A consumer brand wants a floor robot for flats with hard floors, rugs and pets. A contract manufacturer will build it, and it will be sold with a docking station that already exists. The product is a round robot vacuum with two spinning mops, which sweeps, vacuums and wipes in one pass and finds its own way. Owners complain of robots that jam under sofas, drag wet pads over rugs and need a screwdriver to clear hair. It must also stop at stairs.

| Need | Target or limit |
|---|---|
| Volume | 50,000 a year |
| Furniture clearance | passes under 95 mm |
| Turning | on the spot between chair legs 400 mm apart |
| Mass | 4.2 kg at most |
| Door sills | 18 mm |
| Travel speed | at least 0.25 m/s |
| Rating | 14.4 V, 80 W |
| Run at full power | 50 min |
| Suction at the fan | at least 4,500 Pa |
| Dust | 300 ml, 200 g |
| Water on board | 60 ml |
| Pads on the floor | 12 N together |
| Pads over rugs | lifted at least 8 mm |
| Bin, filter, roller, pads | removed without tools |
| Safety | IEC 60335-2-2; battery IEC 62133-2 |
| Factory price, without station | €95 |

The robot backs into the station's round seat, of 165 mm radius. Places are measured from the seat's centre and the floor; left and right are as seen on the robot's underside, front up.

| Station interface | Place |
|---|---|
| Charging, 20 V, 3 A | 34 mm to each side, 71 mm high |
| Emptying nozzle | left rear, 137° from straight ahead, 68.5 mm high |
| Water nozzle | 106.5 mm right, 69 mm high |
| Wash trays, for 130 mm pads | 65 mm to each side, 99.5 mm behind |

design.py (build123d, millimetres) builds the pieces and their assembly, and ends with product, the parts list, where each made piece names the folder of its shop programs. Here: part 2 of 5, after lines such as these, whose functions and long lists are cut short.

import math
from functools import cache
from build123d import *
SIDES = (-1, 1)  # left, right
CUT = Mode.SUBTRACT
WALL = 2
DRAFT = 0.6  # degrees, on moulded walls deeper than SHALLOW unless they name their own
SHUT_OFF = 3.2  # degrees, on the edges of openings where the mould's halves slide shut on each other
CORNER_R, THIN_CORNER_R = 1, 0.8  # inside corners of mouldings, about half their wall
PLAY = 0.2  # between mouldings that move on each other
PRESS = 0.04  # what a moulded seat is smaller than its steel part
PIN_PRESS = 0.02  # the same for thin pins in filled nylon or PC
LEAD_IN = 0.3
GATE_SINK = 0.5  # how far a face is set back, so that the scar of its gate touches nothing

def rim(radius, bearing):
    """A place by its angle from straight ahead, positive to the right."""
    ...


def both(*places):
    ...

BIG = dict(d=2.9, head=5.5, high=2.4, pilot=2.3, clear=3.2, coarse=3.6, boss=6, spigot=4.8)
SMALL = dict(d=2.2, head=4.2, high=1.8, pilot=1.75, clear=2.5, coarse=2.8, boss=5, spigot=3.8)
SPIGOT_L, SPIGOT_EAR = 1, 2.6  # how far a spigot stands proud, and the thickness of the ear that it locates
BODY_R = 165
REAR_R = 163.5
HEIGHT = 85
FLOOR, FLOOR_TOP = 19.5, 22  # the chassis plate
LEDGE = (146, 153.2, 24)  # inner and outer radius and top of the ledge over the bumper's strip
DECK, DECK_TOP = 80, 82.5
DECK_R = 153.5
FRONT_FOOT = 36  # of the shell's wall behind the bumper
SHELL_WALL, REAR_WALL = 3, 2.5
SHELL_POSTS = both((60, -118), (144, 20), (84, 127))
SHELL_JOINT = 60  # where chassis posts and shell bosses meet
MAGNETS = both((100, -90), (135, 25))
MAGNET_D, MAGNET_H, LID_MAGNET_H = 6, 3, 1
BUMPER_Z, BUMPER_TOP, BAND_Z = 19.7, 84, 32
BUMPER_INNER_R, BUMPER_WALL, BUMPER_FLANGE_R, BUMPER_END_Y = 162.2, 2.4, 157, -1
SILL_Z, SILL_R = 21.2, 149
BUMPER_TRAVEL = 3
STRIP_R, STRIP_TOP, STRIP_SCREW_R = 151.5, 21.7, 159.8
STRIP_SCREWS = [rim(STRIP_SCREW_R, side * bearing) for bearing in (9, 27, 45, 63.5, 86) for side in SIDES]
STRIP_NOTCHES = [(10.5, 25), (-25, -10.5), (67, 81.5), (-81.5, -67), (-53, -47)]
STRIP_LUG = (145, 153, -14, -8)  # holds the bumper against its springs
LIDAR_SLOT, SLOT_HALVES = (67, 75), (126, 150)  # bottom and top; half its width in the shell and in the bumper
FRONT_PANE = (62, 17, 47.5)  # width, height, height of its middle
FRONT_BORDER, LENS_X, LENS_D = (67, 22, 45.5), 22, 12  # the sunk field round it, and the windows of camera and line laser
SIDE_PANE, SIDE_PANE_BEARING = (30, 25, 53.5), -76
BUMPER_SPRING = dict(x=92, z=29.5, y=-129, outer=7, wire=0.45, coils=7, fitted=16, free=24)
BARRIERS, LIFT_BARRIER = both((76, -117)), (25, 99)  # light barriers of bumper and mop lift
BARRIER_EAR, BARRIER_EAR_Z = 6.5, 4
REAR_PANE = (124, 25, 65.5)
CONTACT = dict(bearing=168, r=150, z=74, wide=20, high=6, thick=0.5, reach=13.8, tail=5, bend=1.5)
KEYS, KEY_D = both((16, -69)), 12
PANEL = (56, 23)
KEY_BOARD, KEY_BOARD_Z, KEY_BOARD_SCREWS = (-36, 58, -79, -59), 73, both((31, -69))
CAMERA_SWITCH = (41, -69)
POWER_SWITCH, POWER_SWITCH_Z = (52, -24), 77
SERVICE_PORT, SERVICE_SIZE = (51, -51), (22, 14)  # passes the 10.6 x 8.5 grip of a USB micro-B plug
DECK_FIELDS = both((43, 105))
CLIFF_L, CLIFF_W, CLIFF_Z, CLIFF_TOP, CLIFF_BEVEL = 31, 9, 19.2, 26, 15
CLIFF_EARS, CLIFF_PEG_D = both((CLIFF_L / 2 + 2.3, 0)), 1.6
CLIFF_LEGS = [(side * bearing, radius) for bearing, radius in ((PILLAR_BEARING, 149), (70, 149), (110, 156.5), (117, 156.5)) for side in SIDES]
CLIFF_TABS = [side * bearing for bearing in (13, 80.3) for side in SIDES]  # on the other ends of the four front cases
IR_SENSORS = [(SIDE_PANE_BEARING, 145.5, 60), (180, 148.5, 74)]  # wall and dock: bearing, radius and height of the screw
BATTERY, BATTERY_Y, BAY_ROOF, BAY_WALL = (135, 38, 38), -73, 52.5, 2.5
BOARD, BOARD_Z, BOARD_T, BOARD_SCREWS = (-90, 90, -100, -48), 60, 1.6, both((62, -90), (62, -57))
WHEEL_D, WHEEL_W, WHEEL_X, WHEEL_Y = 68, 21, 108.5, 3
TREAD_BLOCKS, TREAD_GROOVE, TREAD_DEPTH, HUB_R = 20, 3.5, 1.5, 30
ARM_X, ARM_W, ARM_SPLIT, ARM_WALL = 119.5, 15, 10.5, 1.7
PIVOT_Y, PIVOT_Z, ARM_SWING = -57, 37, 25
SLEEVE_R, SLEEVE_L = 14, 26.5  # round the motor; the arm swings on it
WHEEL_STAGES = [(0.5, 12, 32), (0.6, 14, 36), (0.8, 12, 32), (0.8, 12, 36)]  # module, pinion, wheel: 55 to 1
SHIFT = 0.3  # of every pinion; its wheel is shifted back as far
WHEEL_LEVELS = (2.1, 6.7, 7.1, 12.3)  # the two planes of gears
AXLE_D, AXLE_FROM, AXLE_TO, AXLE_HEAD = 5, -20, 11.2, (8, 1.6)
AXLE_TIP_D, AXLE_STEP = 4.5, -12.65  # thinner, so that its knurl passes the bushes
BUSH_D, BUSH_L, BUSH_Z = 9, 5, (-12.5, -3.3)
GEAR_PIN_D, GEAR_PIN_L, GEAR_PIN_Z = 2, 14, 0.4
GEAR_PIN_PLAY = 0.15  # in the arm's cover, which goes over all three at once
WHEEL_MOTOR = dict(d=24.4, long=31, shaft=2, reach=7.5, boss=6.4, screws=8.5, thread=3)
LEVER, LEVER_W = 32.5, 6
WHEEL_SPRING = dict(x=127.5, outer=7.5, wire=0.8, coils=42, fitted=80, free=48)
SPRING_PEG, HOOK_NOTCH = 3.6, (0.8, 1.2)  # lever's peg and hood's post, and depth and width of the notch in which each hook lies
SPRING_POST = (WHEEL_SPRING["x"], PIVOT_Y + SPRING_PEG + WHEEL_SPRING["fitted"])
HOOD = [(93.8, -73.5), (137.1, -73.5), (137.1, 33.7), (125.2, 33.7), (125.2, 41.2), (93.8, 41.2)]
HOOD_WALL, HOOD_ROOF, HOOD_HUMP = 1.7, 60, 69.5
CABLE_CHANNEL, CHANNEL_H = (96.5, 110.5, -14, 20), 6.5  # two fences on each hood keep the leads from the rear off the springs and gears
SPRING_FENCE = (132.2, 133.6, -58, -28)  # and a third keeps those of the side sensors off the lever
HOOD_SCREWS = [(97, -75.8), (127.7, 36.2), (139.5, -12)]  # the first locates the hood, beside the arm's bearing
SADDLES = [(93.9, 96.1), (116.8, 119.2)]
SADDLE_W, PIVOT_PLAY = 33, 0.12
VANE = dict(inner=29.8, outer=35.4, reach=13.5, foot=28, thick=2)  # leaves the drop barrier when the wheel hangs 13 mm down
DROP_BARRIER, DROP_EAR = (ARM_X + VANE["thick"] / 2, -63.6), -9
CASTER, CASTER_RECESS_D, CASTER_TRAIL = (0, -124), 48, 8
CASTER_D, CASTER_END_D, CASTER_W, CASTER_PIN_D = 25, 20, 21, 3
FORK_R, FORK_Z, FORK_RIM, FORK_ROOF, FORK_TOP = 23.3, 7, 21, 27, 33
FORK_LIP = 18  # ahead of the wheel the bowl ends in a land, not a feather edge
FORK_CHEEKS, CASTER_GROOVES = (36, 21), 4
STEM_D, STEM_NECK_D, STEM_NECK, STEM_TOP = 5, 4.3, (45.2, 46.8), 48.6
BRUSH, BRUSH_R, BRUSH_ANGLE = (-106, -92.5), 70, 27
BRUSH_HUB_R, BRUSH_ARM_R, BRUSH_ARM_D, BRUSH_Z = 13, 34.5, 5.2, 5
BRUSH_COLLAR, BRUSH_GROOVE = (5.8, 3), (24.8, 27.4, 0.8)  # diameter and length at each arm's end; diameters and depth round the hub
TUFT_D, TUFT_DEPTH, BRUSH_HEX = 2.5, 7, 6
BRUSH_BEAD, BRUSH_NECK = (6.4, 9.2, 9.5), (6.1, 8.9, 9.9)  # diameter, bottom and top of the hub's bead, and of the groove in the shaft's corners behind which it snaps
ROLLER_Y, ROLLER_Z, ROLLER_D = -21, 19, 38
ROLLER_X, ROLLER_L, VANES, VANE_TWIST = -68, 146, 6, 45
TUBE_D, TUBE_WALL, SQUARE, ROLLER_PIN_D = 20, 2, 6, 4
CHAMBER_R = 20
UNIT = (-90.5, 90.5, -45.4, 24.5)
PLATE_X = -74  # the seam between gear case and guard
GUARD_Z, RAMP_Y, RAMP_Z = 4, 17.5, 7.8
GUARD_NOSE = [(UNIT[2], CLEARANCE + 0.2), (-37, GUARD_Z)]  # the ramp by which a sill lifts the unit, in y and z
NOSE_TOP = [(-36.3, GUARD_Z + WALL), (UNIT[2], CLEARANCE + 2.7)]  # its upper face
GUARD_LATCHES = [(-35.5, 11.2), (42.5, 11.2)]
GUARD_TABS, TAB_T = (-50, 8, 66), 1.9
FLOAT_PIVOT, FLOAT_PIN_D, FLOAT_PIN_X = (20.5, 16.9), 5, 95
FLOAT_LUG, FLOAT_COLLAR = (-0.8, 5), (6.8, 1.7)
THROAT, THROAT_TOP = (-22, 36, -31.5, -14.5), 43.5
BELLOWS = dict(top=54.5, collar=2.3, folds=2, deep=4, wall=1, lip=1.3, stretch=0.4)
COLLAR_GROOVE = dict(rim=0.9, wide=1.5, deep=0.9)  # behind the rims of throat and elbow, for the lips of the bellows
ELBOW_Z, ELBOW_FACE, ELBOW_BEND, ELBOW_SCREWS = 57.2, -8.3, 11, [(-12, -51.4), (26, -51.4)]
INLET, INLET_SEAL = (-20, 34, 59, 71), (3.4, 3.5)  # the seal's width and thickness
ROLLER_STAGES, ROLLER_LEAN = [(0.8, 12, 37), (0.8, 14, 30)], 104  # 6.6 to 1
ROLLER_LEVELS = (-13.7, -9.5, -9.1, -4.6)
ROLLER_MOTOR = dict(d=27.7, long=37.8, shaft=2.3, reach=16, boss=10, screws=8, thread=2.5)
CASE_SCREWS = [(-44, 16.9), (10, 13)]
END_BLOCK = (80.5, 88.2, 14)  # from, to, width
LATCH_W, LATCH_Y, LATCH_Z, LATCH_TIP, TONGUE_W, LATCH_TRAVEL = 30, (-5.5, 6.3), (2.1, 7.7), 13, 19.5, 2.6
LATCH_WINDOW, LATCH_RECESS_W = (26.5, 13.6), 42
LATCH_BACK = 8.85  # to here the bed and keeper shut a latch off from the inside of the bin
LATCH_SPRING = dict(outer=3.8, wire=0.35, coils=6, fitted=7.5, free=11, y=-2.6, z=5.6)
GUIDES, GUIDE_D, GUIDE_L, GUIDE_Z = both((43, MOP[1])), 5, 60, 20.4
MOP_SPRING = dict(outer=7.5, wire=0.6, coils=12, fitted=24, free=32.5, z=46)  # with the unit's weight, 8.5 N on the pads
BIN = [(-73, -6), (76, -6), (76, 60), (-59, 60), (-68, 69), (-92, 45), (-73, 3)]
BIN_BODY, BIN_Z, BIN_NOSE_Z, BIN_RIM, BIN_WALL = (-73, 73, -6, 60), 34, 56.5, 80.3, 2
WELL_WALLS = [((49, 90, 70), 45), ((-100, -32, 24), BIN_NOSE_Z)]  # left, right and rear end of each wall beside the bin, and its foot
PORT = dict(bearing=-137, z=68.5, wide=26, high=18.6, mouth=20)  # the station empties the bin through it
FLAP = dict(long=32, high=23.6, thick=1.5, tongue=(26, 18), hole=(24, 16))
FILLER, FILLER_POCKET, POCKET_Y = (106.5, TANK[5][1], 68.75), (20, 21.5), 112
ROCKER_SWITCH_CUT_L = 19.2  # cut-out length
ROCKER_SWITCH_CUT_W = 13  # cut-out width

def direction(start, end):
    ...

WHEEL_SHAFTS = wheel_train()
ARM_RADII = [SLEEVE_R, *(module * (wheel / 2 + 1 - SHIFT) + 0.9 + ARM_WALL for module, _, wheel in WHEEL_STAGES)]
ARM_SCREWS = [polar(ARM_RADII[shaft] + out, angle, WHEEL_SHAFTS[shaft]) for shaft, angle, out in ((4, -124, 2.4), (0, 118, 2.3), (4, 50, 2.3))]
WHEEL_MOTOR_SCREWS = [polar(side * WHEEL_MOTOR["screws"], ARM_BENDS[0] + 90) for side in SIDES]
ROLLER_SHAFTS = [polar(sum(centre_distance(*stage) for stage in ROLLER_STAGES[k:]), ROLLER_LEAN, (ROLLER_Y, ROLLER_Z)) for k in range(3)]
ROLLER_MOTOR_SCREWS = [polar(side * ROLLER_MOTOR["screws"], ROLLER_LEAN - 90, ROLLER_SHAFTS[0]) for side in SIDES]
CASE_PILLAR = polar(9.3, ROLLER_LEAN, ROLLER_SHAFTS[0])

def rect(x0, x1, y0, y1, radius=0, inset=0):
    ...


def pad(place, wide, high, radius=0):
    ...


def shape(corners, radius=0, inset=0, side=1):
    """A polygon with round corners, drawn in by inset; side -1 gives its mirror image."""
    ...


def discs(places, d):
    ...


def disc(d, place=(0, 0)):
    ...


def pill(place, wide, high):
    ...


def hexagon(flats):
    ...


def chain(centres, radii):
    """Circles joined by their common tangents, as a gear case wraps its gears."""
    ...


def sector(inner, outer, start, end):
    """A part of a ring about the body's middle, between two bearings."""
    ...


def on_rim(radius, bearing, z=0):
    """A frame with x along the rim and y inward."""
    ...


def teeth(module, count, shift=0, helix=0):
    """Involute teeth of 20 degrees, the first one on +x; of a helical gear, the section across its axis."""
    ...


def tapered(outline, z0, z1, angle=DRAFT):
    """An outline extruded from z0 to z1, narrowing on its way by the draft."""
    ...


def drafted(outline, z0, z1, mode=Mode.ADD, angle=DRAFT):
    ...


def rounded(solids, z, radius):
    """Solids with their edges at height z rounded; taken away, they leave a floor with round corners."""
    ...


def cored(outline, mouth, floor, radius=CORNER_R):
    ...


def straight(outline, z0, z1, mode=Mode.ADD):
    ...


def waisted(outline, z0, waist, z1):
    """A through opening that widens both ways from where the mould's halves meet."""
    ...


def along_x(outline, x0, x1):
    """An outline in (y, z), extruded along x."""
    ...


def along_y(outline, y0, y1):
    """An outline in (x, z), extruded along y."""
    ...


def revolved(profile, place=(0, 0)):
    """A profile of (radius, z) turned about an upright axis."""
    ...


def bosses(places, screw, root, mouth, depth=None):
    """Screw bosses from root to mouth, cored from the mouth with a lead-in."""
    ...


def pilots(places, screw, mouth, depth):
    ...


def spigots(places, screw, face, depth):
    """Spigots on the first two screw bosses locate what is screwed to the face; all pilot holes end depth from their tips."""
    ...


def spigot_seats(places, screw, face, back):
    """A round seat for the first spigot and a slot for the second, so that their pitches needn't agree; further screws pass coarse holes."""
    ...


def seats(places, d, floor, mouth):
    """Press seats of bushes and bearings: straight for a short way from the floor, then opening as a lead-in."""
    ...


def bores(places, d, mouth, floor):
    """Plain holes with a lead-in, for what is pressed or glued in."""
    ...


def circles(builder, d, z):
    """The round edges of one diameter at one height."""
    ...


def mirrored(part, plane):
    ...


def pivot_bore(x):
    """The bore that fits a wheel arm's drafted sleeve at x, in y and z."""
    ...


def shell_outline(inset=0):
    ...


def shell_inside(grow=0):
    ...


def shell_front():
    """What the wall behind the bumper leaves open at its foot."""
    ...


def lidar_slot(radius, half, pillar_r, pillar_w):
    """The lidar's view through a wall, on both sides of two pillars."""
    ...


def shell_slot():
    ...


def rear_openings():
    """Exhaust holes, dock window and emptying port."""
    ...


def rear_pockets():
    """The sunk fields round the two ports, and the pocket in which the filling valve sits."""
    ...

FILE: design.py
def make_upper_shell():
    with BuildPart() as shell:
        drafted(shell_outline(), FLOOR_TOP, DECK_TOP)
        cored(shell_inside(), FLOOR_TOP, DECK)
        half, foot = FILLER_POCKET[0] / 2 + WALL, FILLER[2] - FILLER_POCKET[1] / 2 - WALL
        drafted(rect(FILLER[0] - half, FILLER[0] + half, POCKET_Y - WALL, 150) & disc(2 * REAR_R - 2.4), DECK, foot)
        add(shell_front() + shell_slot() + along_y(rear_openings(), 100, 170), mode=CUT)
        add(rear_pockets(), mode=CUT)
        # legs that keep the cliff sensors down
        drafted([on_rim(radius, bearing) * pad((0, 0), 2.4, 6.4) for bearing, radius in CLIFF_LEGS[:4]], DECK, CLIFF_TOP + 0.1)
        drafted([on_rim(radius + 0.3, bearing) * pad((0, 0), 2.4, 10) for bearing, radius in CLIFF_LEGS[4:]], DECK, CLIFF_TOP + 0.1)
        drafted([on_rim(DECK_R - SHELL_WALL / 2 - 0.15, bearing) * pad((0, 0), 2.4, 2.6) for bearing in CLIFF_TABS], FRONT_FOOT, CLIFF_TOP + 0.1, angle=1)
        # the bin's well, ribs and bosses under the deck
        flap_way = (-FLAP["long"] / 2 - 0.5, FLAP["long"] / 2 + 0.5, -3, FLAP["thick"] + 0.5)
        drafted(shape(BIN, 4, inset=-0.5 - WALL) - NOSE * rect(-30, 30, -0.5, 10), DECK, BIN_RIM + WALL - LATCH_Z[0] - 3.4)
        for (x0, x1, y1), foot in WELL_WALLS:
            drafted(shape(BIN, 5, inset=-3.2) & rect(x0, x1, -20, y1), DECK, foot)
        drafted([DUCT_PLAN * pad((side * (PORT["wide"] / 2 + WALL + 0.9), 0), 1.6, 30) for side in SIDES], DECK, DECK - 7)
        straight([pad((side * 84, -14), 1.4, 48) for side in SIDES] + [pad((0, -92), 140, 1.4), pad((0, -38), 168, 1.4)], DECK, DECK - 3)
        bosses(SHELL_POSTS, BIG, DECK, SHELL_JOINT)
        bosses(KEY_BOARD_SCREWS, SMALL, DECK, KEY_BOARD_Z + BOARD_T)
        bosses([rim(CONTACT["r"], side * CONTACT["bearing"]) for side in SIDES], SMALL, DECK, CONTACT["z"], depth=7)
        for bearing, radius, z in IR_SENSORS:
            bosses([rim(radius, bearing)], SMALL, DECK, z, depth=min(DECK - z, 14))
        spring_top = MOP_SPRING["z"] + MOP_SPRING["fitted"]
        drafted(discs(GUIDES, 9), DECK, spring_top)
        drafted(discs(GUIDES, GUIDE_D + 0.3), spring_top, GUIDE_Z + GUIDE_L + 0.3, CUT)
        add([revolved([(0, spring_top), (GUIDE_D / 2 + 0.6, spring_top), (GUIDE_D / 2, spring_top + 1.5), (0, spring_top + 1.5)], place) for place in GUIDES], mode=CUT)
        straight(discs(MAGNETS, MAGNET_D + 3.4), DECK, DECK - WALL)
        bores(MAGNETS, MAGNET_D + 0.1, DECK_TOP, DECK_TOP - MAGNET_H)

        # key panel, switches, service port and bin opening
        panel = (0, KEYS[0][1])
        straight(pill(panel, *PANEL), DECK_TOP, HEIGHT)
        straight(pill(panel, PANEL[0] - 5, PANEL[1] - 5), DECK, DECK_TOP, CUT)
        straight([discs(KEYS, KEY_D + 0.4), pill(panel, 9, 1.6)], DECK_TOP, HEIGHT, CUT)
        drafted(pad(POWER_SWITCH, 28, 20, 3), DECK, POWER_SWITCH_Z - WALL)
        drafted(pad(POWER_SWITCH, 24, 16, 1), DECK_TOP, POWER_SWITCH_Z, CUT)
        straight(pad(POWER_SWITCH, ROCKER_SWITCH_CUT_L + 0.2, ROCKER_SWITCH_CUT_W), POWER_SWITCH_Z, POWER_SWITCH_Z - WALL, CUT)  # snap-in cut-out of a 21 x 15 rocker switch
        straight([pad(SERVICE_PORT, *SERVICE_SIZE, 3), pill(CAMERA_SWITCH, 11, 6)], DECK, DECK_TOP, CUT)
        straight(pad(SERVICE_PORT, SERVICE_SIZE[0] + 3, SERVICE_SIZE[1] + 3, 4), DECK_TOP - 1, DECK_TOP, CUT)
        straight([pad(place, 27, 27, 5) for place in DECK_FIELDS], DECK_TOP - 0.5, DECK_TOP, CUT)
        straight(pad((0, REAR_R), 30, 12, 4), DECK_TOP - 1, DECK_TOP, CUT)  # a fingernail gets under the lid here
        for outline in (shape(BIN, 3, inset=-0.5), NOSE * rect(*flap_way)):
            waisted(outline, BIN_Z, DECK, DECK_TOP + 1)
    return shell.part


def make_lid():
    with BuildPart() as lid:
        straight(shell_outline(0.9), 0, HEIGHT - DECK_TOP)
        chamfer(lid.edges().group_by(Axis.Z)[-1], 0.6)
        straight(pill((0, KEYS[0][1]), PANEL[0] + 0.5, PANEL[1] + 0.5), 0, HEIGHT - DECK_TOP, CUT)
        bores(MAGNETS, MAGNET_D + 0.1, 0, LID_MAGNET_H)
    return lid.part


def bumper_r(z):
    """The bumper's inner face."""
    return BUMPER_INNER_R - (z - BUMPER_Z) * math.tan(math.radians(DRAFT))


def bumper_room():
    """The room between the bumper's bosses and its flange; it opens rearward by the draft."""
    rise = 170 * math.tan(math.radians(DRAFT))
    return along_x(shape([(-170, 32.6), (0, 32.6 - rise), (0, 80.8 + rise), (-170, 80.8)]), -170, 170)[0]


def bumper_slot():
    return lidar_slot(BODY_R, SLOT_HALVES[1], BODY_R, 3)


def front_opening():
    """The window's hole, and the sunk field round it."""
    floor = disc(2 * (bumper_r(FRONT_BORDER[2]) + BUMPER_WALL - 0.7))
    field = along_y(pad((0, FRONT_BORDER[2]), *FRONT_BORDER[:2], 9), -170, -150)[0].cut(*tapered(floor, 0, HEIGHT, 0))
    return [field.fuse(*along_y(pill((0, FRONT_PANE[2]), *FRONT_PANE[:2]), -170, -157))]


def side_opening():
    return along_x(pad((rim(BODY_R, SIDE_PANE_BEARING)[1], SIDE_PANE[2]), *SIDE_PANE[:2], 2), -170, -151)


def at_strip_screws(outline):
    return [on_rim(STRIP_SCREW_R, direction((0, 0), place) + 90) * outline for place in STRIP_SCREWS]


def make_bumper():
    with BuildPart() as bumper:
        # bosses, spring seats, end stops and the vanes of the light barriers
        drafted(at_strip_screws(pad((0, -0.6), 4.4, 5.6, 1.5)), STRIP_TOP + WALL, 34, angle=-DRAFT)
        spring, ribs = BUMPER_SPRING, []
        for side in SIDES:
            x, vane = side * spring["x"], side * BARRIERS[1][0]
            ribs += [rect(x - 1, x + 1, -136, spring["y"]) + pad((x, spring["y"] - 1), 9, 2), rect(vane - 0.8, vane + 0.8, -144.8, BARRIERS[0][1] - 1.5),
                     rect(x - side * 5.5, x - side * 3.9, -137.4, spring["y"] + spring["fitted"] - 7 - BUMPER_TRAVEL + 0.03)]
        drafted(ribs, LEDGE[2] + 1.5, 34, angle=-DRAFT)
        drafted([pad((side * spring["x"], spring["y"] + 1.5), 2, 4) for side in SIDES], spring["z"] - 2.5, 34, angle=-DRAFT)
        straight(disc(2 * BUMPER_INNER_R + 0.6) - disc(2 * BUMPER_FLANGE_R), 79, BUMPER_TOP - 0.1)
        add(bumper_room(), mode=CUT)
        top = bumper_r(BUMPER_TOP) + BUMPER_WALL
        add(revolved([(BUMPER_INNER_R, BUMPER_Z), (BUMPER_INNER_R + 0.5, BUMPER_Z), (BODY_R, SILL_Z), (BODY_R - 0.15, BAND_Z), (bumper_r(BAND_Z) + BUMPER_WALL + 0.05, BAND_Z + 0.3),
                      (top, BUMPER_TOP - 1), (top - 1, BUMPER_TOP), (BUMPER_FLANGE_R, BUMPER_TOP), (BUMPER_FLANGE_R, BUMPER_TOP - 1), (bumper_r(BUMPER_TOP), BUMPER_TOP - 1)]))
        straight(rect(-200, 200, BUMPER_END_Y, 200), 0, HEIGHT, CUT)
        pilots(STRIP_SCREWS, SMALL, STRIP_TOP + WALL, 7)
        add(bumper_slot() + front_opening() + side_opening(), mode=CUT)
    return bumper.part


def make_bumper_strip():
    with BuildPart() as strip:
        with BuildSketch(Plane.XY.offset(BUMPER_Z)):
            Circle(BUMPER_INNER_R - 0.15)
            Circle(STRIP_R, mode=CUT)
            add(rect(-20, 20, -170, GATE_SINK - BUMPER_INNER_R), mode=CUT)  # a flat for the gate
            add(shape([(-170, BUMPER_END_Y), (-158, BUMPER_END_Y), (-150, -7), (150, -7), (158, BUMPER_END_Y), (170, BUMPER_END_Y), (170, 170), (-170, 170)]), mode=CUT)
            add([sector(140, 159.5, *bearings) for bearings in STRIP_NOTCHES], mode=CUT)
            add([rect(side * STRIP_LUG[0], side * STRIP_LUG[1], *STRIP_LUG[2:]) for side in SIDES])
        extrude(amount=STRIP_TOP - BUMPER_Z)
        # the screw heads lie sunk in cups
        straight(at_strip_screws(rect(-3.6, 3.6, -2.1, 3.3, 0.6)), STRIP_TOP - 0.5, STRIP_TOP + WALL)
        straight(at_strip_screws(disc(4.6) + rect(-2.3, 2.3, -4, 0)), BUMPER_Z, STRIP_TOP, CUT)
        straight(discs(STRIP_SCREWS, SMALL["clear"]), STRIP_TOP, STRIP_TOP + WALL, CUT)
    return strip.part


def pane(outline, radius, thick=1.8, sunk=None):
    """A window bent about the body's axis, which lies along y here; it looks along z."""
    with BuildPart() as window:
        add(along_y(disc(2 * radius) - disc(2 * (radius - thick)), -HEIGHT, HEIGHT))
        straight(outline, 100, 170, Mode.INTERSECT)
        if sunk:
            add([field.cut(*along_y(disc(2 * radius - 0.6), -HEIGHT, HEIGHT)) for field in tapered(sunk, 100, 170, 0)], mode=CUT)
    return window.part


def make_front_window():
    return pane(pill((0, 0), FRONT_PANE[0] - 0.1, FRONT_PANE[1] - 0.1), bumper_r(FRONT_PANE[2]) + BUMPER_WALL, sunk=discs(both((LENS_X, 0)), LENS_D))


def make_side_window():
    return pane(pad((-rim(BODY_R, SIDE_PANE_BEARING)[1], 0), SIDE_PANE[0] - 0.1, SIDE_PANE[1] - 0.1, 2), bumper_r(SIDE_PANE[2]) + BUMPER_WALL)


def make_rear_window():
    holes = [pad((rim(REAR_R - 1, side * CONTACT["bearing"])[0], CONTACT["z"] - CONTACT["high"] / 2 - REAR_PANE[2]), CONTACT["wide"] + 2, CONTACT["high"] + 1) for side in SIDES]
    return pane(pad((0, 0), REAR_PANE[0] - 0.1, REAR_PANE[1] - 0.1, 3) - holes, REAR_R - 0.4, WALL)


def make_charging_contact():
    wide, high, thick, reach, tail, bend = (CONTACT[size] for size in ("wide", "high", "thick", "reach", "tail", "bend"))
    with BuildPart() as contact:
        with BuildSketch(Plane.YZ) as section:
            add(shape([(tail, 0), (-reach, 0), (-reach, -high), (thick - reach, -high), (thick - reach, -thick), (tail, -thick)]))
            fillet(section.vertices().sort_by_distance((-reach, 0, 0))[0], bend + thick)
            fillet(section.vertices().sort_by_distance((thick - reach + 0.2, -thick - 0.2, 0))[0], bend)
        extrude(amount=wide / 2, both=True)
        straight(disc(SMALL["clear"]), 0, -thick, CUT)
    return contact.part


def make_cliff_case():
    with BuildPart() as case:
        drafted(pad((0, 0), CLIFF_L, CLIFF_W, 0.8), CLIFF_TOP, CLIFF_Z)
        straight(pad((0, 0), CLIFF_L + 9, 4.4, 1) - discs(CLIFF_EARS, CLIFF_PEG_D + PLAY), LEDGE[2], CLIFF_TOP)
        drafted(pad((0, 0), CLIFF_L - 2.6, CLIFF_W - 2.6), CLIFF_TOP, CLIFF_Z + 1.7, CUT)
        straight(pad((0, 0), CLIFF_L - 3, CLIFF_W - 3), CLIFF_Z, CLIFF_Z + 0.3, CUT)
    return case.part


def make_key():
    """A silicone key that stands on the board over its switch."""
    foot, radius = KEY_BOARD_Z + BOARD_T, KEY_D / 2
    with BuildPart() as key:
        add(revolved([(0, foot + 5.35), (1.5, foot + 5.35), (1.7, HEIGHT - WALL), (radius - 1.2, HEIGHT - WALL), (radius - 1, DECK_TOP - 0.9), (radius + 0.9, DECK_TOP - 0.9), (radius + 1, foot),
                      (radius + 2.3, foot), (radius + 2.1, DECK_TOP), (radius, DECK_TOP), (radius, HEIGHT - 0.4), (radius - 0.4, HEIGHT), (0, HEIGHT)]))
    return key.part


def make_service_plug():
    with BuildPart() as plug:
        straight(pad((0, 0), SERVICE_SIZE[0] + 2.6, SERVICE_SIZE[1] + 2.6, 4), -1, 0)
        straight(pad((0, 0), SERVICE_SIZE[0] + 0.4, SERVICE_SIZE[1] + 0.4, 3) - pad((0, 0), SERVICE_SIZE[0] - 3, SERVICE_SIZE[1] - 3, 1.5), -1, -4)
    return plug.part


def circuit_board(outline, holes, screw):
    with BuildPart() as board:
        straight(rect(*outline, radius=3) - discs(holes, screw), 0, BOARD_T)
    return board.part


def make_main_board():
    return circuit_board(BOARD, BOARD_SCREWS, SMALL["clear"])


def make_key_board():
    return circuit_board(KEY_BOARD, KEY_BOARD_SCREWS, SMALL["clear"])


def make_battery_pad():
    with BuildPart() as foam:
        straight(pad((0, 0), 44, 20, 2), 0, 3)
    return foam.part


# Drive wheels


def gear(wheel, pinion, wheel_w, pinion_w, bore):
    """A wheel from z = 0, cored to an even web, with its pinion above it."""
    module, count, shift = wheel
    with BuildPart() as cluster:
        straight(teeth(*wheel), 0, wheel_w)
        straight(teeth(*pinion), wheel_w, wheel_w + pinion_w)
        hub, rim_r = bore / 2 + 1.7, module * (count / 2 - 1.25 + shift) - 1.4
        add(revolved([(hub, 0), (rim_r, 0), (rim_r - 0.2, wheel_w - 2.2), (hub + 0.2, wheel_w - 2.2)]), mode=CUT)
        waisted(disc(bore), 0, (wheel_w + pinion_w) / 2, wheel_w + pinion_w)
    return cluster.part


def pinion_of(stage):
    return stage[0], stage[1], SHIFT


def wheel_of(stage):
    return stage[0], stage[2], -SHIFT


def motor_pinion(stage, wide, shaft):
    with BuildPart() as pinion:
        straight(teeth(*pinion_of(stage)), 0, wide)
        for mouth in (0, wide):
            bores([(0, 0)], shaft - PRESS, mouth, wide / 2)
    return pinion.part


def make_wheel_pinion():
    return motor_pinion(WHEEL_STAGES[0], WHEEL_LEVELS[1] - WHEEL_LEVELS[0], WHEEL_MOTOR["shaft"])


def make_first_gear():
    low, middle, _, high = WHEEL_LEVELS
    return gear(wheel_of(WHEEL_STAGES[0]), pinion_of(WHEEL_STAGES[1]), middle - low, high - middle, GEAR_PIN_D + 0.1)


def make_second_gear():
    low, _, middle, high = WHEEL_LEVELS
    return gear(wheel_of(WHEEL_STAGES[1]), pinion_of(WHEEL_STAGES[2]), high - middle, middle - low, GEAR_PIN_D + 0.1)


def make_third_gear():
    low, middle, _, high = WHEEL_LEVELS
    return gear(wheel_of(WHEEL_STAGES[2]), pinion_of(WHEEL_STAGES[3]), middle - low, high - middle, GEAR_PIN_D + 0.1)


def make_axle_gear():
    _, _, low, high = WHEEL_LEVELS
    with BuildPart() as wheel:
        straight(teeth(*wheel_of(WHEEL_STAGES[3])), low, high)
        drafted(disc(9.4), low, ARM_WALL + 0.15)
        straight(disc(23) - disc(11), high, high - 2.8, CUT)
        straight(disc(AXLE_HEAD[0] + 0.4), high, AXLE_TO, CUT)
        bores([(0, 0)], AXLE_D - PRESS, AXLE_TO, 0)
    return wheel.part

def axle_profile():
    radius, (head, high) = AXLE_D / 2, AXLE_HEAD
    tip = AXLE_TIP_D / 2
    return [(0, AXLE_FROM), (tip - 0.4, AXLE_FROM), (tip, AXLE_FROM + 0.6), (tip, AXLE_STEP - 0.3), (radius, AXLE_STEP), (radius, AXLE_TO), (head / 2, AXLE_TO),
            (head / 2, AXLE_TO + high - 0.3), (head / 2 - 0.3, AXLE_TO + high), (0, AXLE_TO + high)]


def make_axle():
    """Knurled under the head for its gear and at the tip for the wheel."""
    with BuildPart() as axle:
        add(revolved(axle_profile()))
    return axle.part


def arm_outline(inset=0):
    return chain(WHEEL_SHAFTS, [radius - inset for radius in ARM_RADII])


def lever_notch():
    """In the front of the lever's peg."""
    (deep, wide), z = HOOK_NOTCH, WHEEL_SPRING["x"] - ARM_X
    crescent = rect(-SPRING_PEG, 0, LEVER - SPRING_PEG, LEVER + SPRING_PEG) - disc(SPRING_PEG, (deep, LEVER))
    return tapered(crescent, z - wide / 2, z + wide / 2)[0]


@cache
def make_right_arm():
    axle, motor = WHEEL_SHAFTS[-1], WHEEL_MOTOR
    with BuildPart() as arm:
        drafted(arm_outline(), 0, ARM_SPLIT)
        drafted(chain([(0, SLEEVE_R - 4), (0, LEVER)], [LEVER_W / 2] * 2), 0, 4)
        drafted(disc(SPRING_PEG, (0, LEVER)), 4, ARM_SPLIT)
        add(lever_notch(), mode=CUT)
        straight((disc(2 * VANE["outer"]) - disc(2 * VANE["inner"])) & rect(-VANE["reach"], 0, VANE["foot"], 40), 0, VANE["thick"])
        drafted(discs(ARM_SCREWS, 5.6), 0, ARM_SPLIT)
        add(rounded(tapered(arm_outline(ARM_WALL + 0.1), ARM_WALL, ARM_SPLIT + 1, -DRAFT), ARM_WALL, THIN_CORNER_R), mode=CUT)
        spigots(ARM_SCREWS, SMALL, ARM_SPLIT, -9.5)
        drafted(disc(2 * SLEEVE_R), 0, -SLEEVE_L)
        add(rounded(tapered(disc(motor["d"] + 0.1), 0, -SLEEVE_L, -DRAFT), 0, THIN_CORNER_R), mode=CUT)
        drafted(disc(BUSH_D + 4, axle), 0, BUSH_Z[0])
        fillet(circles(arm, BUSH_D + 4, 0), THIN_CORNER_R)
        straight(discs(WHEEL_SHAFTS[1:4], 5), ARM_WALL, WHEEL_LEVELS[0] - 0.1)
        seats([axle], BUSH_D, BUSH_Z[0] + BUSH_L, BUSH_Z[0])
        seats([axle], BUSH_D, BUSH_Z[1], BUSH_Z[1] + BUSH_L)
        waisted(disc(BUSH_D - 2, axle), BUSH_Z[0], -5.5, ARM_WALL)
        straight([disc(motor["boss"] + 0.1), discs(WHEEL_MOTOR_SCREWS, 3.2), discs(WHEEL_SHAFTS[1:4], 1.2)], 0, 2.5, CUT)
        bores(WHEEL_SHAFTS[1:4], GEAR_PIN_D - PIN_PRESS, WHEEL_LEVELS[0] - 0.1, GEAR_PIN_Z)
    return arm.part


@cache
def make_right_arm_cover():
    inside = ARM_W - 1.8
    with BuildPart() as cover:
        drafted(arm_outline(0.1), ARM_SPLIT, ARM_W)
        fillet(cover.edges().group_by(Axis.Z)[-1], 1.5)
        straight(discs(ARM_SCREWS, 5.7), ARM_SPLIT, ARM_SPLIT + SPIGOT_EAR)
        straight(arm_outline(ARM_WALL), ARM_SPLIT, inside, CUT)
        straight(discs(WHEEL_SHAFTS[1:4], 5), inside, WHEEL_LEVELS[3] + 0.1)
        bores(WHEEL_SHAFTS[1:4], GEAR_PIN_D + GEAR_PIN_PLAY, WHEEL_LEVELS[3] + 0.1, GEAR_PIN_Z + GEAR_PIN_L + 0.05)
        spigot_seats(ARM_SCREWS, SMALL, ARM_SPLIT, ARM_SPLIT + SPIGOT_EAR)
    return cover.part


def make_left_arm():
    return mirrored(make_right_arm(), Plane.XY)


def make_left_arm_cover():
    return mirrored(make_right_arm_cover(), Plane.XY)


def hub_rim():
    """The tyre is moulded over it, and keyed by a lug under every other tread block."""
    middle = WHEEL_W / 2
    with BuildPart(mode=Mode.PRIVATE) as core:
        for edge in (0, WHEEL_W):
            drafted(disc(2 * HUB_R), middle, edge)
            keys = [Rot(0, 0, 720 / TREAD_BLOCKS * (k + 1 / 8)) * rect(HUB_R - 1, HUB_R + 1, -1.2, 1.2) for k in range(TREAD_BLOCKS // 2)]
            drafted(keys, middle, (middle + edge) / 2, angle=2)
    return core.part


def make_wheel_hub():
    """Drawn from its closed inner face; the middle ring laps the arm's boss and keeps hair out."""
    face = WHEEL_X - WHEEL_W / 2 - ARM_X
    with BuildPart() as hub:
        add(hub_rim())
        drafted(disc(2 * (HUB_R - WALL - 0.5)), WALL, WHEEL_W + 1, CUT, angle=-DRAFT)
        spokes = [Rot(0, 0, 60 * k) * rect(8.5, HUB_R - 1, -0.8, 0.8) for k in range(6)]
        drafted(spokes, WALL, 12)
        drafted(disc(19) - disc(15), WALL, 16, angle=1)
        drafted(disc(10), WALL, AXLE_STEP - face)
        fillet(hub.edges().filter_by(GeomType.BSPLINE).filter_by_position(Axis.Z, WALL + 1, 8), 1.5 * CORNER_R)
        fillet(hub.faces().filter_by(Plane.XY).filter_by_position(Axis.Z, WALL - 0.01, WALL + 0.01).edges(), CORNER_R)
        bores([(0, 0)], AXLE_TIP_D - PRESS, AXLE_STEP - face, AXLE_FROM - face - 0.2)
    return hub.part


def make_tyre():
    with BuildPart() as tyre:
        for row, edge in enumerate((0, WHEEL_W)):
            with BuildSketch(mode=Mode.PRIVATE) as tread:
                Circle(WHEEL_D / 2)
                with PolarLocations(WHEEL_D / 2, TREAD_BLOCKS, start_angle=row * 180 / TREAD_BLOCKS):
                    Rectangle(2 * TREAD_DEPTH, TREAD_GROOVE, mode=CUT)
            drafted(tread.sketch, WHEEL_W / 2, edge)
        add(hub_rim(), mode=CUT)
    return tyre.part


def hood_arch(x0, x1):
    """The upper half of an arm's bearing, open downward for the chassis's saddle."""
    y0, y1, foot = PIVOT_Y - SLEEVE_R, PIVOT_Y - SLEEVE_R + SADDLE_W - 1.4, FLOOR_TOP - 1
    lean = (PIVOT_Z - foot) * math.tan(math.radians(SHUT_OFF))
    arch = pivot_bore(SADDLES[0][1]) + shape([(y0 - lean, foot), (y1 + lean, foot), (y1, PIVOT_Z), (y0, PIVOT_Z)])
    return along_x(arch, x0, x1)


def post_notch():
    """In the back of the hood's post."""
    (x, y), (deep, wide), z = SPRING_POST, HOOK_NOTCH, PIVOT_Z + LEVER
    crescent = rect(x - SPRING_PEG, x + SPRING_PEG, y + deep, y + SPRING_PEG) - pad((x, y - deep), SPRING_PEG, SPRING_PEG, 1)
    return tapered(crescent, z - wide / 2, z + wide / 2)[0]


@cache
def make_right_hood():
    top, (post_x, post_y) = HOOD_ROOF + HOOD_WALL, SPRING_POST
    hump = (HOOD[0][0] + 0.45, ARM_X + 2.5, WHEEL_Y - 27.2, WHEEL_Y + 27.2)
    swing = math.radians(ARM_SWING)
    lever_stop = PIVOT_Y + LEVER_W / 2 / math.cos(swing) + (top - PIVOT_Z) * math.tan(swing)
    with BuildPart() as hood:
        drafted(shape(HOOD, 2.5), FLOOR_TOP, top)
        drafted(rect(*hump, radius=3), top, HOOD_HUMP + HOOD_WALL)
        drafted(discs(HOOD_SCREWS, BIG["boss"] + 0.4), FLOOR_TOP, FLOOR_TOP + 10.5)
        cored(shape(HOOD, 1.4, inset=HOOD_WALL), FLOOR_TOP, HOOD_ROOF, THIN_CORNER_R)
        cored(rect(*hump, radius=3, inset=HOOD_WALL), HOOD_ROOF - 1, HOOD_HUMP, THIN_CORNER_R)
        drafted(pad((HOOD_SCREWS[0][0] + 1, HOOD[0][1] - 1.5), 2, 5), FLOOR_TOP + 10.5, HOOD_ROOF - 6)
        spigots(HOOD_SCREWS, BIG, FLOOR_TOP, 9.5)
        drafted([rect(x - 0.7, x + 0.7, *CABLE_CHANNEL[2:]) for x in CABLE_CHANNEL[:2]], HOOD_HUMP + HOOD_WALL, HOOD_HUMP + HOOD_WALL + CHANNEL_H)
        drafted(rect(*SPRING_FENCE), top, top + CHANNEL_H)
        drafted(rect(*SADDLES[1], HOOD[0][1] + 1, -39), HOOD_ROOF, PIVOT_Z)
        add(hood_arch(HOOD[0][0] - 3, SADDLES[0][1]) + along_x(pivot_bore(SADDLES[1][1]), 110, ARM_X), mode=CUT)
        # the arm rests under this pad, and hangs on the end of the lever's slot
        straight(pad((ARM_X + 4.5, PIVOT_Y + WHEEL_SHAFTS[3][0]), 7, 2), HOOD_ROOF, PIVOT_Z + WHEEL_SHAFTS[3][1] + ARM_RADII[3])
        straight(rect(ARM_X - 0.3, ARM_X + ARM_SPLIT + 0.6, PIVOT_Y - LEVER_W / 2 - 0.4, lever_stop), HOOD_ROOF, top, CUT)
        anchor = post_y - SPRING_PEG / 2
        drafted(pad(SPRING_POST, SPRING_PEG, SPRING_PEG, 1), top, PIVOT_Z + LEVER + 4)
        add(post_notch(), mode=CUT)
        drafted(rect(post_x - 1, post_x + 1, anchor - 7, anchor + 8), top, top + 3)
        straight(rect(ARM_X - 0.3, ARM_X + VANE["thick"] + 0.4, PIVOT_Y - VANE["reach"] - 0.4, PIVOT_Y), HOOD_ROOF, top, CUT)
        bosses([(DROP_BARRIER[0] + DROP_EAR, DROP_BARRIER[1])], SMALL, top, top + BARRIER_EAR_Z, depth=BARRIER_EAR_Z + HOOD_WALL + 0.5)
    return hood.part


def make_left_hood():
    return mirrored(make_right_hood(), Plane.YZ)


# Caster


def barrel(grow=0):
    """The caster wheel's outline, its axis along x."""
    half, middle, end = CASTER_W / 2 + grow, CASTER_D / 2 + grow, CASTER_END_D / 2 + grow
    with BuildSketch(mode=Mode.PRIVATE) as outline:
        with BuildLine():
            for side in SIDES:
                ThreePointArc((-half, side * end), (0, side * middle), (half, side * end))
                Line((side * half, -end), (side * half, end))
        make_face()
    return outline.sketch


def fork_bowl(inset):
    with BuildPart(mode=Mode.PRIVATE) as bowl:
        with BuildSketch(Plane.XZ):
            with BuildLine():
                foot, edge = (13, FORK_Z + inset), (FORK_R - inset, FORK_RIM)
                Polyline(edge, (0, FORK_RIM), (0, foot[1]), foot)
                RadiusArc(foot, edge, -17 + inset)
            make_face()
        revolve(axis=Axis.Z)
        cheeks = pad((0, -CASTER_TRAIL), *(size - 2 * inset for size in FORK_CHEEKS), 9.5 - inset)
        drafted(cheeks, FORK_RIM, FORK_Z + inset)
    return bowl.part


def make_caster_fork():
    axle = (-CASTER_TRAIL, CASTER_D / 2)
    pocket = Pos(0, -CASTER_TRAIL)
    with BuildPart() as fork:
        drafted(pocket * barrel(2.2), FORK_RIM, FORK_Z, angle=-DRAFT)
        drafted(pad((0, -CASTER_TRAIL), CASTER_W + 13, 6.4), FORK_Z, axle[1] + 3.5)
        add(fork_bowl(0), mode=Mode.INTERSECT)
        add(fork_bowl(0) - fork_bowl(1.8))
        drafted(pocket * barrel(2.2) & disc(2 * FORK_R - 0.2), FORK_RIM, FORK_ROOF + WALL)
        drafted(disc(9.4), FORK_ROOF + WALL, FORK_TOP)
        drafted(pocket * barrel(0.7), FORK_Z - 1, FORK_ROOF, CUT)
        drafted(pocket * pad((0, -FORK_R / 2), CASTER_W + 1.4, FORK_R), FORK_Z - 1, FORK_LIP, CUT)
        waisted(disc(STEM_D + 0.15), FORK_ROOF - 1, FORK_ROOF + 3, FORK_TOP + 1)
        throat = CASTER_PIN_D - 0.45
        slot = disc(CASTER_PIN_D + 0.04, axle) + shape([(axle[0] - throat / 2, axle[1]), (axle[0] + throat / 2, axle[1]), (axle[0] + throat / 2, axle[1] - 1.5),
                                                        (axle[0] + 2, FORK_Z - 1), (axle[0] - 2, FORK_Z - 1), (axle[0] - throat / 2, axle[1] - 1.5)])
        add(along_x(slot, -15.2, 15.2), mode=CUT)
    return fork.part


def make_caster_wheel():
    with BuildPart() as wheel:
        with BuildSketch(Plane.XZ):
            add(Rot(0, 0, 90) * barrel())
            add(rect(-20, 0, -20, 20), mode=CUT)
        revolve(axis=Axis.Z)
        for side in SIDES:
            end = side * CASTER_W / 2
            add(revolved([(3.3, end), (8.6, end), (8.4, side), (3.5, side)]), mode=CUT)
            grooves = [Rot(0, 0, 360 / CASTER_GROOVES * (k + side / 4)) * rect(CASTER_D / 2 - 1.6, CASTER_D, -0.8, 0.8) for k in range(CASTER_GROOVES)]
            drafted(grooves, 2 * side, end, CUT, angle=-DRAFT)
        waisted(disc(CASTER_PIN_D + 0.15), -CASTER_W, 0, CASTER_W)
    return wheel.part


def stem_profile():
    radius, head = STEM_D / 2, FORK_ROOF - 0.1
    return [(0, head - 1.5), (4, head - 1.5), (4, head), (radius, head), (radius, STEM_TOP - 1.5), (radius - 0.6, STEM_TOP), (0, STEM_TOP)]


def make_caster_stem():
    """It and the top of the fork's hub run in grease."""
    with BuildPart() as stem:
        add(revolved(stem_profile()))
        straight(disc(STEM_D + 1) - disc(STEM_NECK_D), *STEM_NECK, CUT)
    return stem.part


# Side brush


def make_side_brush():
    with BuildPart() as brush:
        add(revolved([(0, 2.4), (3.4, 2.4), (6, 1.6), (7.5, 1.6), (10.5, 2.6), (BRUSH_HUB_R, BRUSH_Z), (BRUSH_HUB_R - 0.1, 8.2), (0, 8.2)]))
        with PolarLocations(0, 3):
            add(along_x(disc(BRUSH_ARM_D, (0, BRUSH_Z)), 9, BRUSH_ARM_R - BRUSH_COLLAR[1]))
            add(along_x(disc(BRUSH_COLLAR[0], (0, BRUSH_Z)), BRUSH_ARM_R - BRUSH_COLLAR[1], BRUSH_ARM_R))
        drafted(disc(21) - disc(10.4), 8.2, BRUSH_Z, CUT)
        drafted(disc(10.4), 8.2, 12)
        drafted(hexagon(BRUSH_HEX + 0.25), 12, 6, CUT)
        straight(disc(5.6), 1.6, 4, CUT)  # leaves an even floor under the shaft
        crest, low, high = BRUSH_BEAD[0] / 2, *BRUSH_BEAD[1:]
        add(revolved([(crest + 0.8, low - 0.8), (crest, low), (crest, high), (crest + 0.8, high + 0.8)]))
        with PolarLocations(0, 3):
            add(along_x(disc(TUFT_D, (0, BRUSH_Z)), BRUSH_ARM_R - TUFT_DEPTH, BRUSH_ARM_R), mode=CUT)
    return brush.part


def make_bristle_tuft():
    with BuildPart() as tuft:
        for x, z, wide, thick in ((BRUSH_ARM_R + 0.05, BRUSH_Z, 5.2, 2.8), (46, 2.2, 6, 2), (BRUSH_R, 0.7, 9, 1.2)):
            with BuildSketch(Plane.YZ.offset(x)):
                add(pill((0, z), wide, thick))
        loft(ruled=True)
        add(along_x(disc(TUFT_D - 0.06, (0, BRUSH_Z)), BRUSH_ARM_R - TUFT_DEPTH + 0.3, BRUSH_ARM_R + 0.1))
    return tuft.part


# Roller unit


def chamber(radius, x0, x1):
    """The roller's hood down to the parting, with draft on its right end."""
    parting = FLOAT_PIVOT[1]
    with BuildPart(mode=Mode.PRIVATE) as vault:
        add(along_x(disc(2 * radius, (ROLLER_Y, ROLLER_Z)) + rect(ROLLER_Y - radius, ROLLER_Y + radius, parting, ROLLER_Z), x0, x1))
        drafted(rect(x0 - 5, x1, -60, 20), parting, 45, Mode.INTERSECT)
    return vault.part


def latch_slots():
    z = GUARD_Z + LATCH_Z[1]
    return along_y([rect(x - TONGUE_W / 2 - 0.4, x + TONGUE_W / 2 + 0.4, z - 2.1, z + 0.3) for x, _ in GUARD_LATCHES], UNIT[3] - 2.6, 40)


def case_pilots():
    return [Plane.YZ * solid for solid in tapered(discs(CASE_SCREWS, SMALL["pilot"]), PLATE_X + WALL - SPIGOT_L, PLATE_X + 8.5)]


def under_nose():
    """The room that the guard's ramp takes, in y and z."""
    return shape([(-60, 0), (NOSE_TOP[0][0], 0), *NOSE_TOP, (-60, NOSE_TOP[1][1])])


def collar_groove(tip, way):
    """Round the throat or the elbow, from whose tip it lies that way."""
    near = tip + way * COLLAR_GROOVE["rim"]
    ring = rect(*THROAT, inset=-1) - rect(*THROAT, radius=3, inset=COLLAR_GROOVE["deep"])
    straight(ring, near, near + way * COLLAR_GROOVE["wide"], CUT)


def make_roller_housing():
    left, right, parting, foot = PLATE_X + WALL, UNIT[1], FLOAT_PIVOT[1], GUARD_Z + WALL
    front, back = ROLLER_Y - CHAMBER_R - WALL, ROLLER_Y + CHAMBER_R + WALL
    with BuildPart() as housing:
        add(chamber(CHAMBER_R + WALL, left, right))
        drafted(rect(left - 5, right, front, UNIT[3]), parting, foot)
        cove = pad((back, parting), 2 * CORNER_R, 2 * CORNER_R) - disc(2 * CORNER_R, (back + CORNER_R, parting + CORNER_R))
        add(along_x(cove, left, right - 0.5))
        drafted(rect(*THROAT, radius=3), ROLLER_Z + 12, THROAT_TOP)
        collar_groove(THROAT_TOP, -1)
        add(chamber(CHAMBER_R, left - 1, right - WALL), mode=CUT)
        drafted(rect(left - 9, right - WALL, front + WALL, back - WALL), parting, 0, CUT, angle=-DRAFT)
        add(rounded(tapered(rect(left - 9, right - WALL, back, UNIT[3] - WALL, 1.2), parting - WALL, 0, -DRAFT), parting - WALL, CORNER_R), mode=CUT)
        add(along_x(shape([(RAMP_Y - 3, 0), (RAMP_Y - 3, foot), (RAMP_Y, foot), (UNIT[3] - 4, RAMP_Z + 0.2), (30, RAMP_Z + 0.2), (30, 0)]), -100, 100), mode=CUT)
        add(along_x(under_nose(), -100, 100), mode=CUT)
        waisted(rect(*THROAT, radius=3, inset=WALL), ROLLER_Z, THROAT_TOP - 3, THROAT_TOP + 1)
        # pocket of the roller's end block, pegs for the guard, pivot and stop
        cheeks = [pad(((END_BLOCK[0] + right) / 2, ROLLER_Y + side * (END_BLOCK[2] / 2 + 1.2)), right - END_BLOCK[0] - 2, WALL) for side in SIDES]
        drafted(cheeks, ROLLER_Z + CHAMBER_R - 0.8, foot + 3, angle=0.5)
        drafted(pad(((END_BLOCK[0] + right) / 2, ROLLER_Y), right - END_BLOCK[0] - 2, WALL), ROLLER_Z + CHAMBER_R + 0.5, ROLLER_Z + END_BLOCK[2] / 2 + 0.1)
        straight([pad((x, front - 0.5), 7, 3) for x in GUARD_TABS], parting, parting - 1.8)
        add(along_x(disc(FLOAT_PIN_D, FLOAT_PIVOT), right - 1.5, FLOAT_PIN_X) + along_x(disc(FLOAT_COLLAR[0], FLOAT_PIVOT), right - 1, right + FLOAT_COLLAR[1]))
        straight(rect(right - 1, FLOAT_PIN_X, *FLOAT_LUG), parting, parting - FLOAT_PIN_D / 2)
        add(along_x([disc(SMALL["boss"], CASE_SCREWS[0]), disc(SMALL["boss"], CASE_SCREWS[1]) + pad((CASE_SCREWS[1][0], 14.3), SMALL["boss"], 2.6)], left, left + 8))
        straight(rect(-100, left, -60, 40), 0, 50, CUT)
        add(along_x(discs(CASE_SCREWS, SMALL["spigot"]), left - SPIGOT_L, left))
        add(case_pilots() + latch_slots(), mode=CUT)
    return housing.part


def case_outline(inset=0):
    y0, y1 = UNIT[2:]
    foot = shape([*GUARD_NOSE, (RAMP_Y, GUARD_Z), (y1, RAMP_Z), (y1, 20.5), (y0, 20.5)], inset=inset)
    return foot + chain(ROLLER_SHAFTS, [14 - inset, 17.8 - inset, 14.9 - inset]) + disc(7.6 - 2 * inset, CASE_SCREWS[0])


def make_gear_plate():
    motor, middle, roller = ROLLER_SHAFTS
    with BuildPart() as plate:
        straight(case_outline() - rect(-60, 40, 0, GUARD_Z + WALL) - rect(RAMP_Y, 40, 0, RAMP_Z + 0.2) - under_nose(), 0, WALL)
        drafted([disc(25, roller) - rect(-60, 40, 0, 6.8), disc(6.6, middle) - disc(25, roller)], 0, -4, angle=2)
        lip = case_outline(1.8) - case_outline(2.9) - discs(CASE_SCREWS, 9) - rect(-60, 40, 0, 11) - pad(roller, 34, 28)  # locates the case
        straight([face for face in lip.faces() if face.area > 8], 0, -1.5)
        bosses([CASE_PILLAR], SMALL, 0, UNIT[0] - PLATE_X + 3.6, depth=10)
        seats([roller], 21, 1, -4)  # seat of a 6801 bearing
        bores([middle], 3 - PIN_PRESS, -4, -1)
        straight([disc(17.5, roller), disc(ROLLER_MOTOR["boss"] + 0.1, motor), discs(ROLLER_MOTOR_SCREWS, 2.8)], 0, WALL, CUT)
        spigot_seats(CASE_SCREWS, SMALL, WALL, 0)
    return plate.part


def make_gear_case():
    outer = UNIT[0] - PLATE_X
    inside = outer + 1.8
    with BuildPart() as case:
        drafted(case_outline(), 0, outer)
        cored(case_outline(1.7), 0, inside, THIN_CORNER_R)
        drafted(discs(CASE_SCREWS, 7.2), inside, 0)
        straight(disc(7.2, CASE_PILLAR), inside, outer + 3.6)
        straight(discs(ROLLER_SHAFTS[1:], 7), inside, ROLLER_LEVELS[0] - 0.15)
        drafted([disc(FLOAT_PIN_D, FLOAT_PIVOT), rect(*FLOAT_LUG, FLOAT_PIVOT[1] - FLOAT_PIN_D / 2, FLOAT_PIVOT[1])], outer, -FLOAT_PIN_X - PLATE_X)
        straight(disc(FLOAT_COLLAR[0], FLOAT_PIVOT), outer + 0.5, outer - FLOAT_COLLAR[1])
        drafted(discs(CASE_SCREWS, 4.6), -WALL, outer - 1, CUT, angle=-DRAFT)
        straight(disc(4.6, CASE_PILLAR), outer, outer + WALL, CUT)
        straight([discs(CASE_SCREWS, SMALL["clear"]), disc(SMALL["clear"], CASE_PILLAR)], outer, 0, CUT)
        for shaft, d in zip(ROLLER_SHAFTS[1:], (3.05, 3.7)):
            bores([shaft], d, ROLLER_LEVELS[0] - 0.15, outer + 1)
    return case.part


def make_roller_pinion():
    return motor_pinion(ROLLER_STAGES[0], ROLLER_LEVELS[1] - ROLLER_LEVELS[0], ROLLER_MOTOR["shaft"])


def make_roller_gear():
    low, middle, _, high = ROLLER_LEVELS
    return gear(wheel_of(ROLLER_STAGES[0]), pinion_of(ROLLER_STAGES[1]), middle - low, high - middle + 0.4, 3.1)


def make_socket_gear():
    """Drives the roller by a square socket."""
    _, _, low, high = ROLLER_LEVELS
    with BuildPart() as wheel:
        straight(teeth(*wheel_of(ROLLER_STAGES[1])), low, high)
        cored(disc(18) - disc(9), low, low + 2.3)
        drafted(disc(3.6), low, UNIT[0] - PLATE_X + 1.2)
        straight(disc(14.4), high, -4)
        straight(disc(12 + PRESS), -4, 1)
        straight(disc(11.8), 1, 2.6)
        cored(pad((0, 0), SQUARE + PLAY, SQUARE + PLAY, 0.9), 2.6, -6, 0.7)
    return wheel.part


def make_hair_seal():
    with BuildPart() as felt:
        straight(disc(23) - disc(12), 0, 1)
    return felt.part


def make_roller_tube():
    with BuildPart() as tube:
        straight(disc(TUBE_D) - disc(TUBE_D - 2 * TUBE_WALL), 0, ROLLER_L)
    return tube.part


def make_roller_sleeve():
    """Slanted rubber vanes."""
    with BuildPart() as sleeve:
        straight(disc(TUBE_D + 3.6) - disc(TUBE_D + 0.05), 0, ROLLER_L)
        vane = shape([(TUBE_D / 2 + 1, -1.1), (ROLLER_D / 2, -0.6), (ROLLER_D / 2, 0.6), (TUBE_D / 2 + 1, 1.1)]).face()
        with PolarLocations(0, VANES):
            add(Solid.extrude_linear_with_rotation(vane, (0, 0, 0), (0, 0, ROLLER_L), VANE_TWIST))
    return sleeve.part


def roller_cap():
    """A flange from z = 0 outward, and a spigot that is glued into the tube."""
    straight(disc(TUBE_D + 4), 0, WALL)
    drafted(disc(TUBE_D - 2 * TUBE_WALL - 0.03) - disc(12.4), 0, -6, angle=0.5)


def make_drive_cap():
    with BuildPart() as cap:
        roller_cap()
        straight(pad((0, 0), SQUARE, SQUARE, 0.8), WALL, 3.4)
        drafted(pad((0, 0), SQUARE, SQUARE, 0.8), 3.4, 8, angle=4.5)  # the taper lets the roller tilt out of its socket
        drafted(disc(2.8), 0, 6, CUT)
    return cap.part


def make_idle_cap():
    with BuildPart() as cap:
        roller_cap()
        drafted(disc(7.6), 0, -7)
        bores([(0, 0)], ROLLER_PIN_D - PRESS, WALL, -5)
    return cap.part


def make_end_block():
    x0, x1, wide = END_BLOCK
    outline = disc(wide) + rect(-wide / 2, wide / 2, GUARD_Z + WALL + 0.05 - ROLLER_Z, 0)
    with BuildPart() as block:
        drafted(outline, 0, x1 - x0)
        drafted(rect(-5, 5, -11, -6.4), x1 - x0, WALL, CUT)
        seats([(0, 0)], 8, 4, 0)  # seat of a 4 x 8 x 4 bush
        drafted(disc(6), 4, x1 - x0, CUT, angle=-DRAFT)
    return block.part


def inlet_outline():
    return rect(*INLET, radius=3)


def bellows_skin(grow):
    top, collar, steps = BELLOWS["top"], BELLOWS["collar"], 2 * BELLOWS["folds"]
    folds = [(THROAT_TOP + (top - THROAT_TOP) * k / steps, BELLOWS["deep"] * (k % 2)) for k in range(steps + 1)]
    with BuildPart(mode=Mode.PRIVATE) as skin:
        for z, out in [(THROAT_TOP - collar, 0), *folds, (top + collar, 0)]:
            with BuildSketch(Plane.XY.offset(z)):
                add(rect(*THROAT, radius=3, inset=0.3 - out - grow))
        loft(ruled=True)
    return skin.part


def make_bellows():
    """The lips of its collars snap into the grooves of the roller's throat and the elbow."""
    lip = rect(*THROAT, radius=3) - rect(*THROAT, radius=3, inset=COLLAR_GROOVE["deep"] + BELLOWS["stretch"])
    with BuildPart() as bellows:
        add(bellows_skin(BELLOWS["wall"]))
        add(bellows_skin(0), mode=CUT)
        for end, way in ((THROAT_TOP - BELLOWS["collar"], 1), (BELLOWS["top"] + BELLOWS["collar"], -1)):
            straight(lip, end, end + way * BELLOWS["lip"])
        ends = bellows.faces().sort_by(Axis.Z)
        chamfer([edge for face in (ends[0], ends[-1]) for edge in face.inner_wires()[0].edges()], 2 * LEAD_IN)
    return bellows.part


def elbow_bend(inset):
    """What the elbow's round back takes off a square corner."""
    y, z = THROAT[2] + ELBOW_BEND - 0.3, INLET[3] + WALL - ELBOW_BEND + 0.3
    return along_x(rect(THROAT[2] - 5, y, z, HEIGHT) - disc(2 * (ELBOW_BEND - inset), (y, z)), -50, 50)


def elbow_mouth():
    return along_y(inlet_outline(), THROAT[3] - WALL - 1.5, 10)


def elbow_flange():
    """The seat of the seal, with draft both ways from the parting."""
    (x0, x1, z0, z1), wide = INLET, INLET_SEAL[0]
    outline = rect(x0 - wide, x1 + wide, ELBOW_FACE - 1.8, 0)
    plate = tapered(outline, ELBOW_Z, HEIGHT)[0].fuse(*tapered(outline, ELBOW_Z, z0 - wide))
    return plate & along_y(rect(x0, x1, 0, z1, radius=3, inset=-wide), ELBOW_FACE - 3, ELBOW_FACE)[0]


def make_inlet_elbow():
    """Screwed to the battery bay."""
    x0, x1, y0, _ = THROAT
    plate, seat = ELBOW_Z + 1.6, BAY_ROOF + WALL
    with BuildPart() as elbow:
        drafted(rect(x0, x1, y0, ELBOW_FACE + 5, 3), ELBOW_Z, INLET[3] + WALL)
        add(elbow_bend(0), mode=CUT)
        straight(rect(*THROAT, radius=3, inset=0.1), ELBOW_Z, BELLOWS["top"])
        collar_groove(BELLOWS["top"], 1)
        add(elbow_flange())
        straight(rect(-50, 50, ELBOW_FACE, 10), 50, HEIGHT, CUT)
        straight(rect(x0 + 1, x1 - 1, ELBOW_SCREWS[0][1] - 4.2, y0 + WALL, 2), ELBOW_Z, plate)
        straight([rect(x, x + 1.4, BOARD[3] + 1, y0 + 1.5) for x in (x0 + 3, x1 - 4.4)], plate, plate + 2.7)
        straight(discs(ELBOW_SCREWS, 7.6), ELBOW_Z, seat)
        straight(discs(ELBOW_SCREWS, SMALL["head"] + 0.6), plate, seat + 1.6, CUT)
        straight(discs(ELBOW_SCREWS, SMALL["clear"]), seat, seat + 1.6, CUT)
        add(tapered(rect(*THROAT, radius=3, inset=WALL), BELLOWS["top"], INLET[3])[0].cut(*elbow_bend(WALL)), mode=CUT)
        add(elbow_mouth(), mode=CUT)
    return elbow.part


def make_inlet_seal():
    with BuildPart() as seal:
        straight(rect(*INLET, radius=3, inset=-INLET_SEAL[0]) - inlet_outline(), 0, INLET_SEAL[1])
    return seal.part


def latch_bed(frame, back, end_wall):
    """Guide walls, window and finger recess for a latch in a plate of thickness WALL."""
    half, front = LATCH_W / 2 + PLAY, LATCH_Y[0] - LATCH_TRAVEL
    walls = rect(-half - 1.6, half + 1.6, front - end_wall, back) - rect(-half, half, front, back + 1)
    add([frame * solid for solid in tapered(walls, WALL, LATCH_Z[1] + 0.1)])
    cuts = tapered(pad((0, 0), *LATCH_WINDOW), 0, WALL) + tapered(pad((0, 0), LATCH_RECESS_W, LATCH_WINDOW[1], 2), 0, 0.8)
    add([frame * solid for solid in cuts], mode=CUT)


def make_latch():
    (y0, y1), (z0, z1) = LATCH_Y, LATCH_Z
    with BuildPart() as latch:
        drafted(rect(-LATCH_W / 2, LATCH_W / 2, y0, y1), z1, z0)
        pockets = [rect(x0, x1, y0 + 1.4, y1 - 1.4) for x0, x1 in ((-13.6, -3.4), (-2.1, 2.1), (3.4, 13.6 - GATE_SINK))]
        drafted(pockets, z1, z0 + 1.5, CUT)
        drafted(pad((LATCH_W / 2, y0), 3.4, 2 * GATE_SINK), z1, z0, CUT, angle=-DRAFT)  # for the gate
        straight(rect(-12.9, 12.9, -3, -0.5), z0, 0.3)  # thumb ridge
        add(along_x(shape([(y1 - 0.5, z1), (y1 - 0.5, z1 - WALL), (LATCH_TIP, z1 - WALL), (LATCH_TIP, z1 - 1.4), (LATCH_TIP - 1.8, z1)]), -TONGUE_W / 2, TONGUE_W / 2))
    return latch.part


def make_latch_keeper():
    top = LATCH_Z[1] + 0.1
    with BuildPart() as keeper:
        half, front = LATCH_W / 2 + PLAY + 1.65, LATCH_Y[0] - LATCH_TRAVEL - 1.1
        straight(rect(-half - 1.2, half + 1.2, front, LATCH_BACK), top, top + 1.5)
        straight([rect(side * half, side * (half + 1.2), front, LATCH_BACK) for side in SIDES], top, top - 1.2)  # lips that locate it for welding
        drafted(rect(-1.8, 1.8, LATCH_Y[0] + 1.42, LATCH_SPRING["y"]), top, LATCH_Z[0] + 1.8)
    return keeper.part


def tab_windows():
    return along_y([rect(x - 3.8, x + 3.8, FLOAT_PIVOT[1] - 2.6, FLOAT_PIVOT[1] + 0.05) for x in GUARD_TABS], -60, UNIT[2] + TAB_T + 0.3)
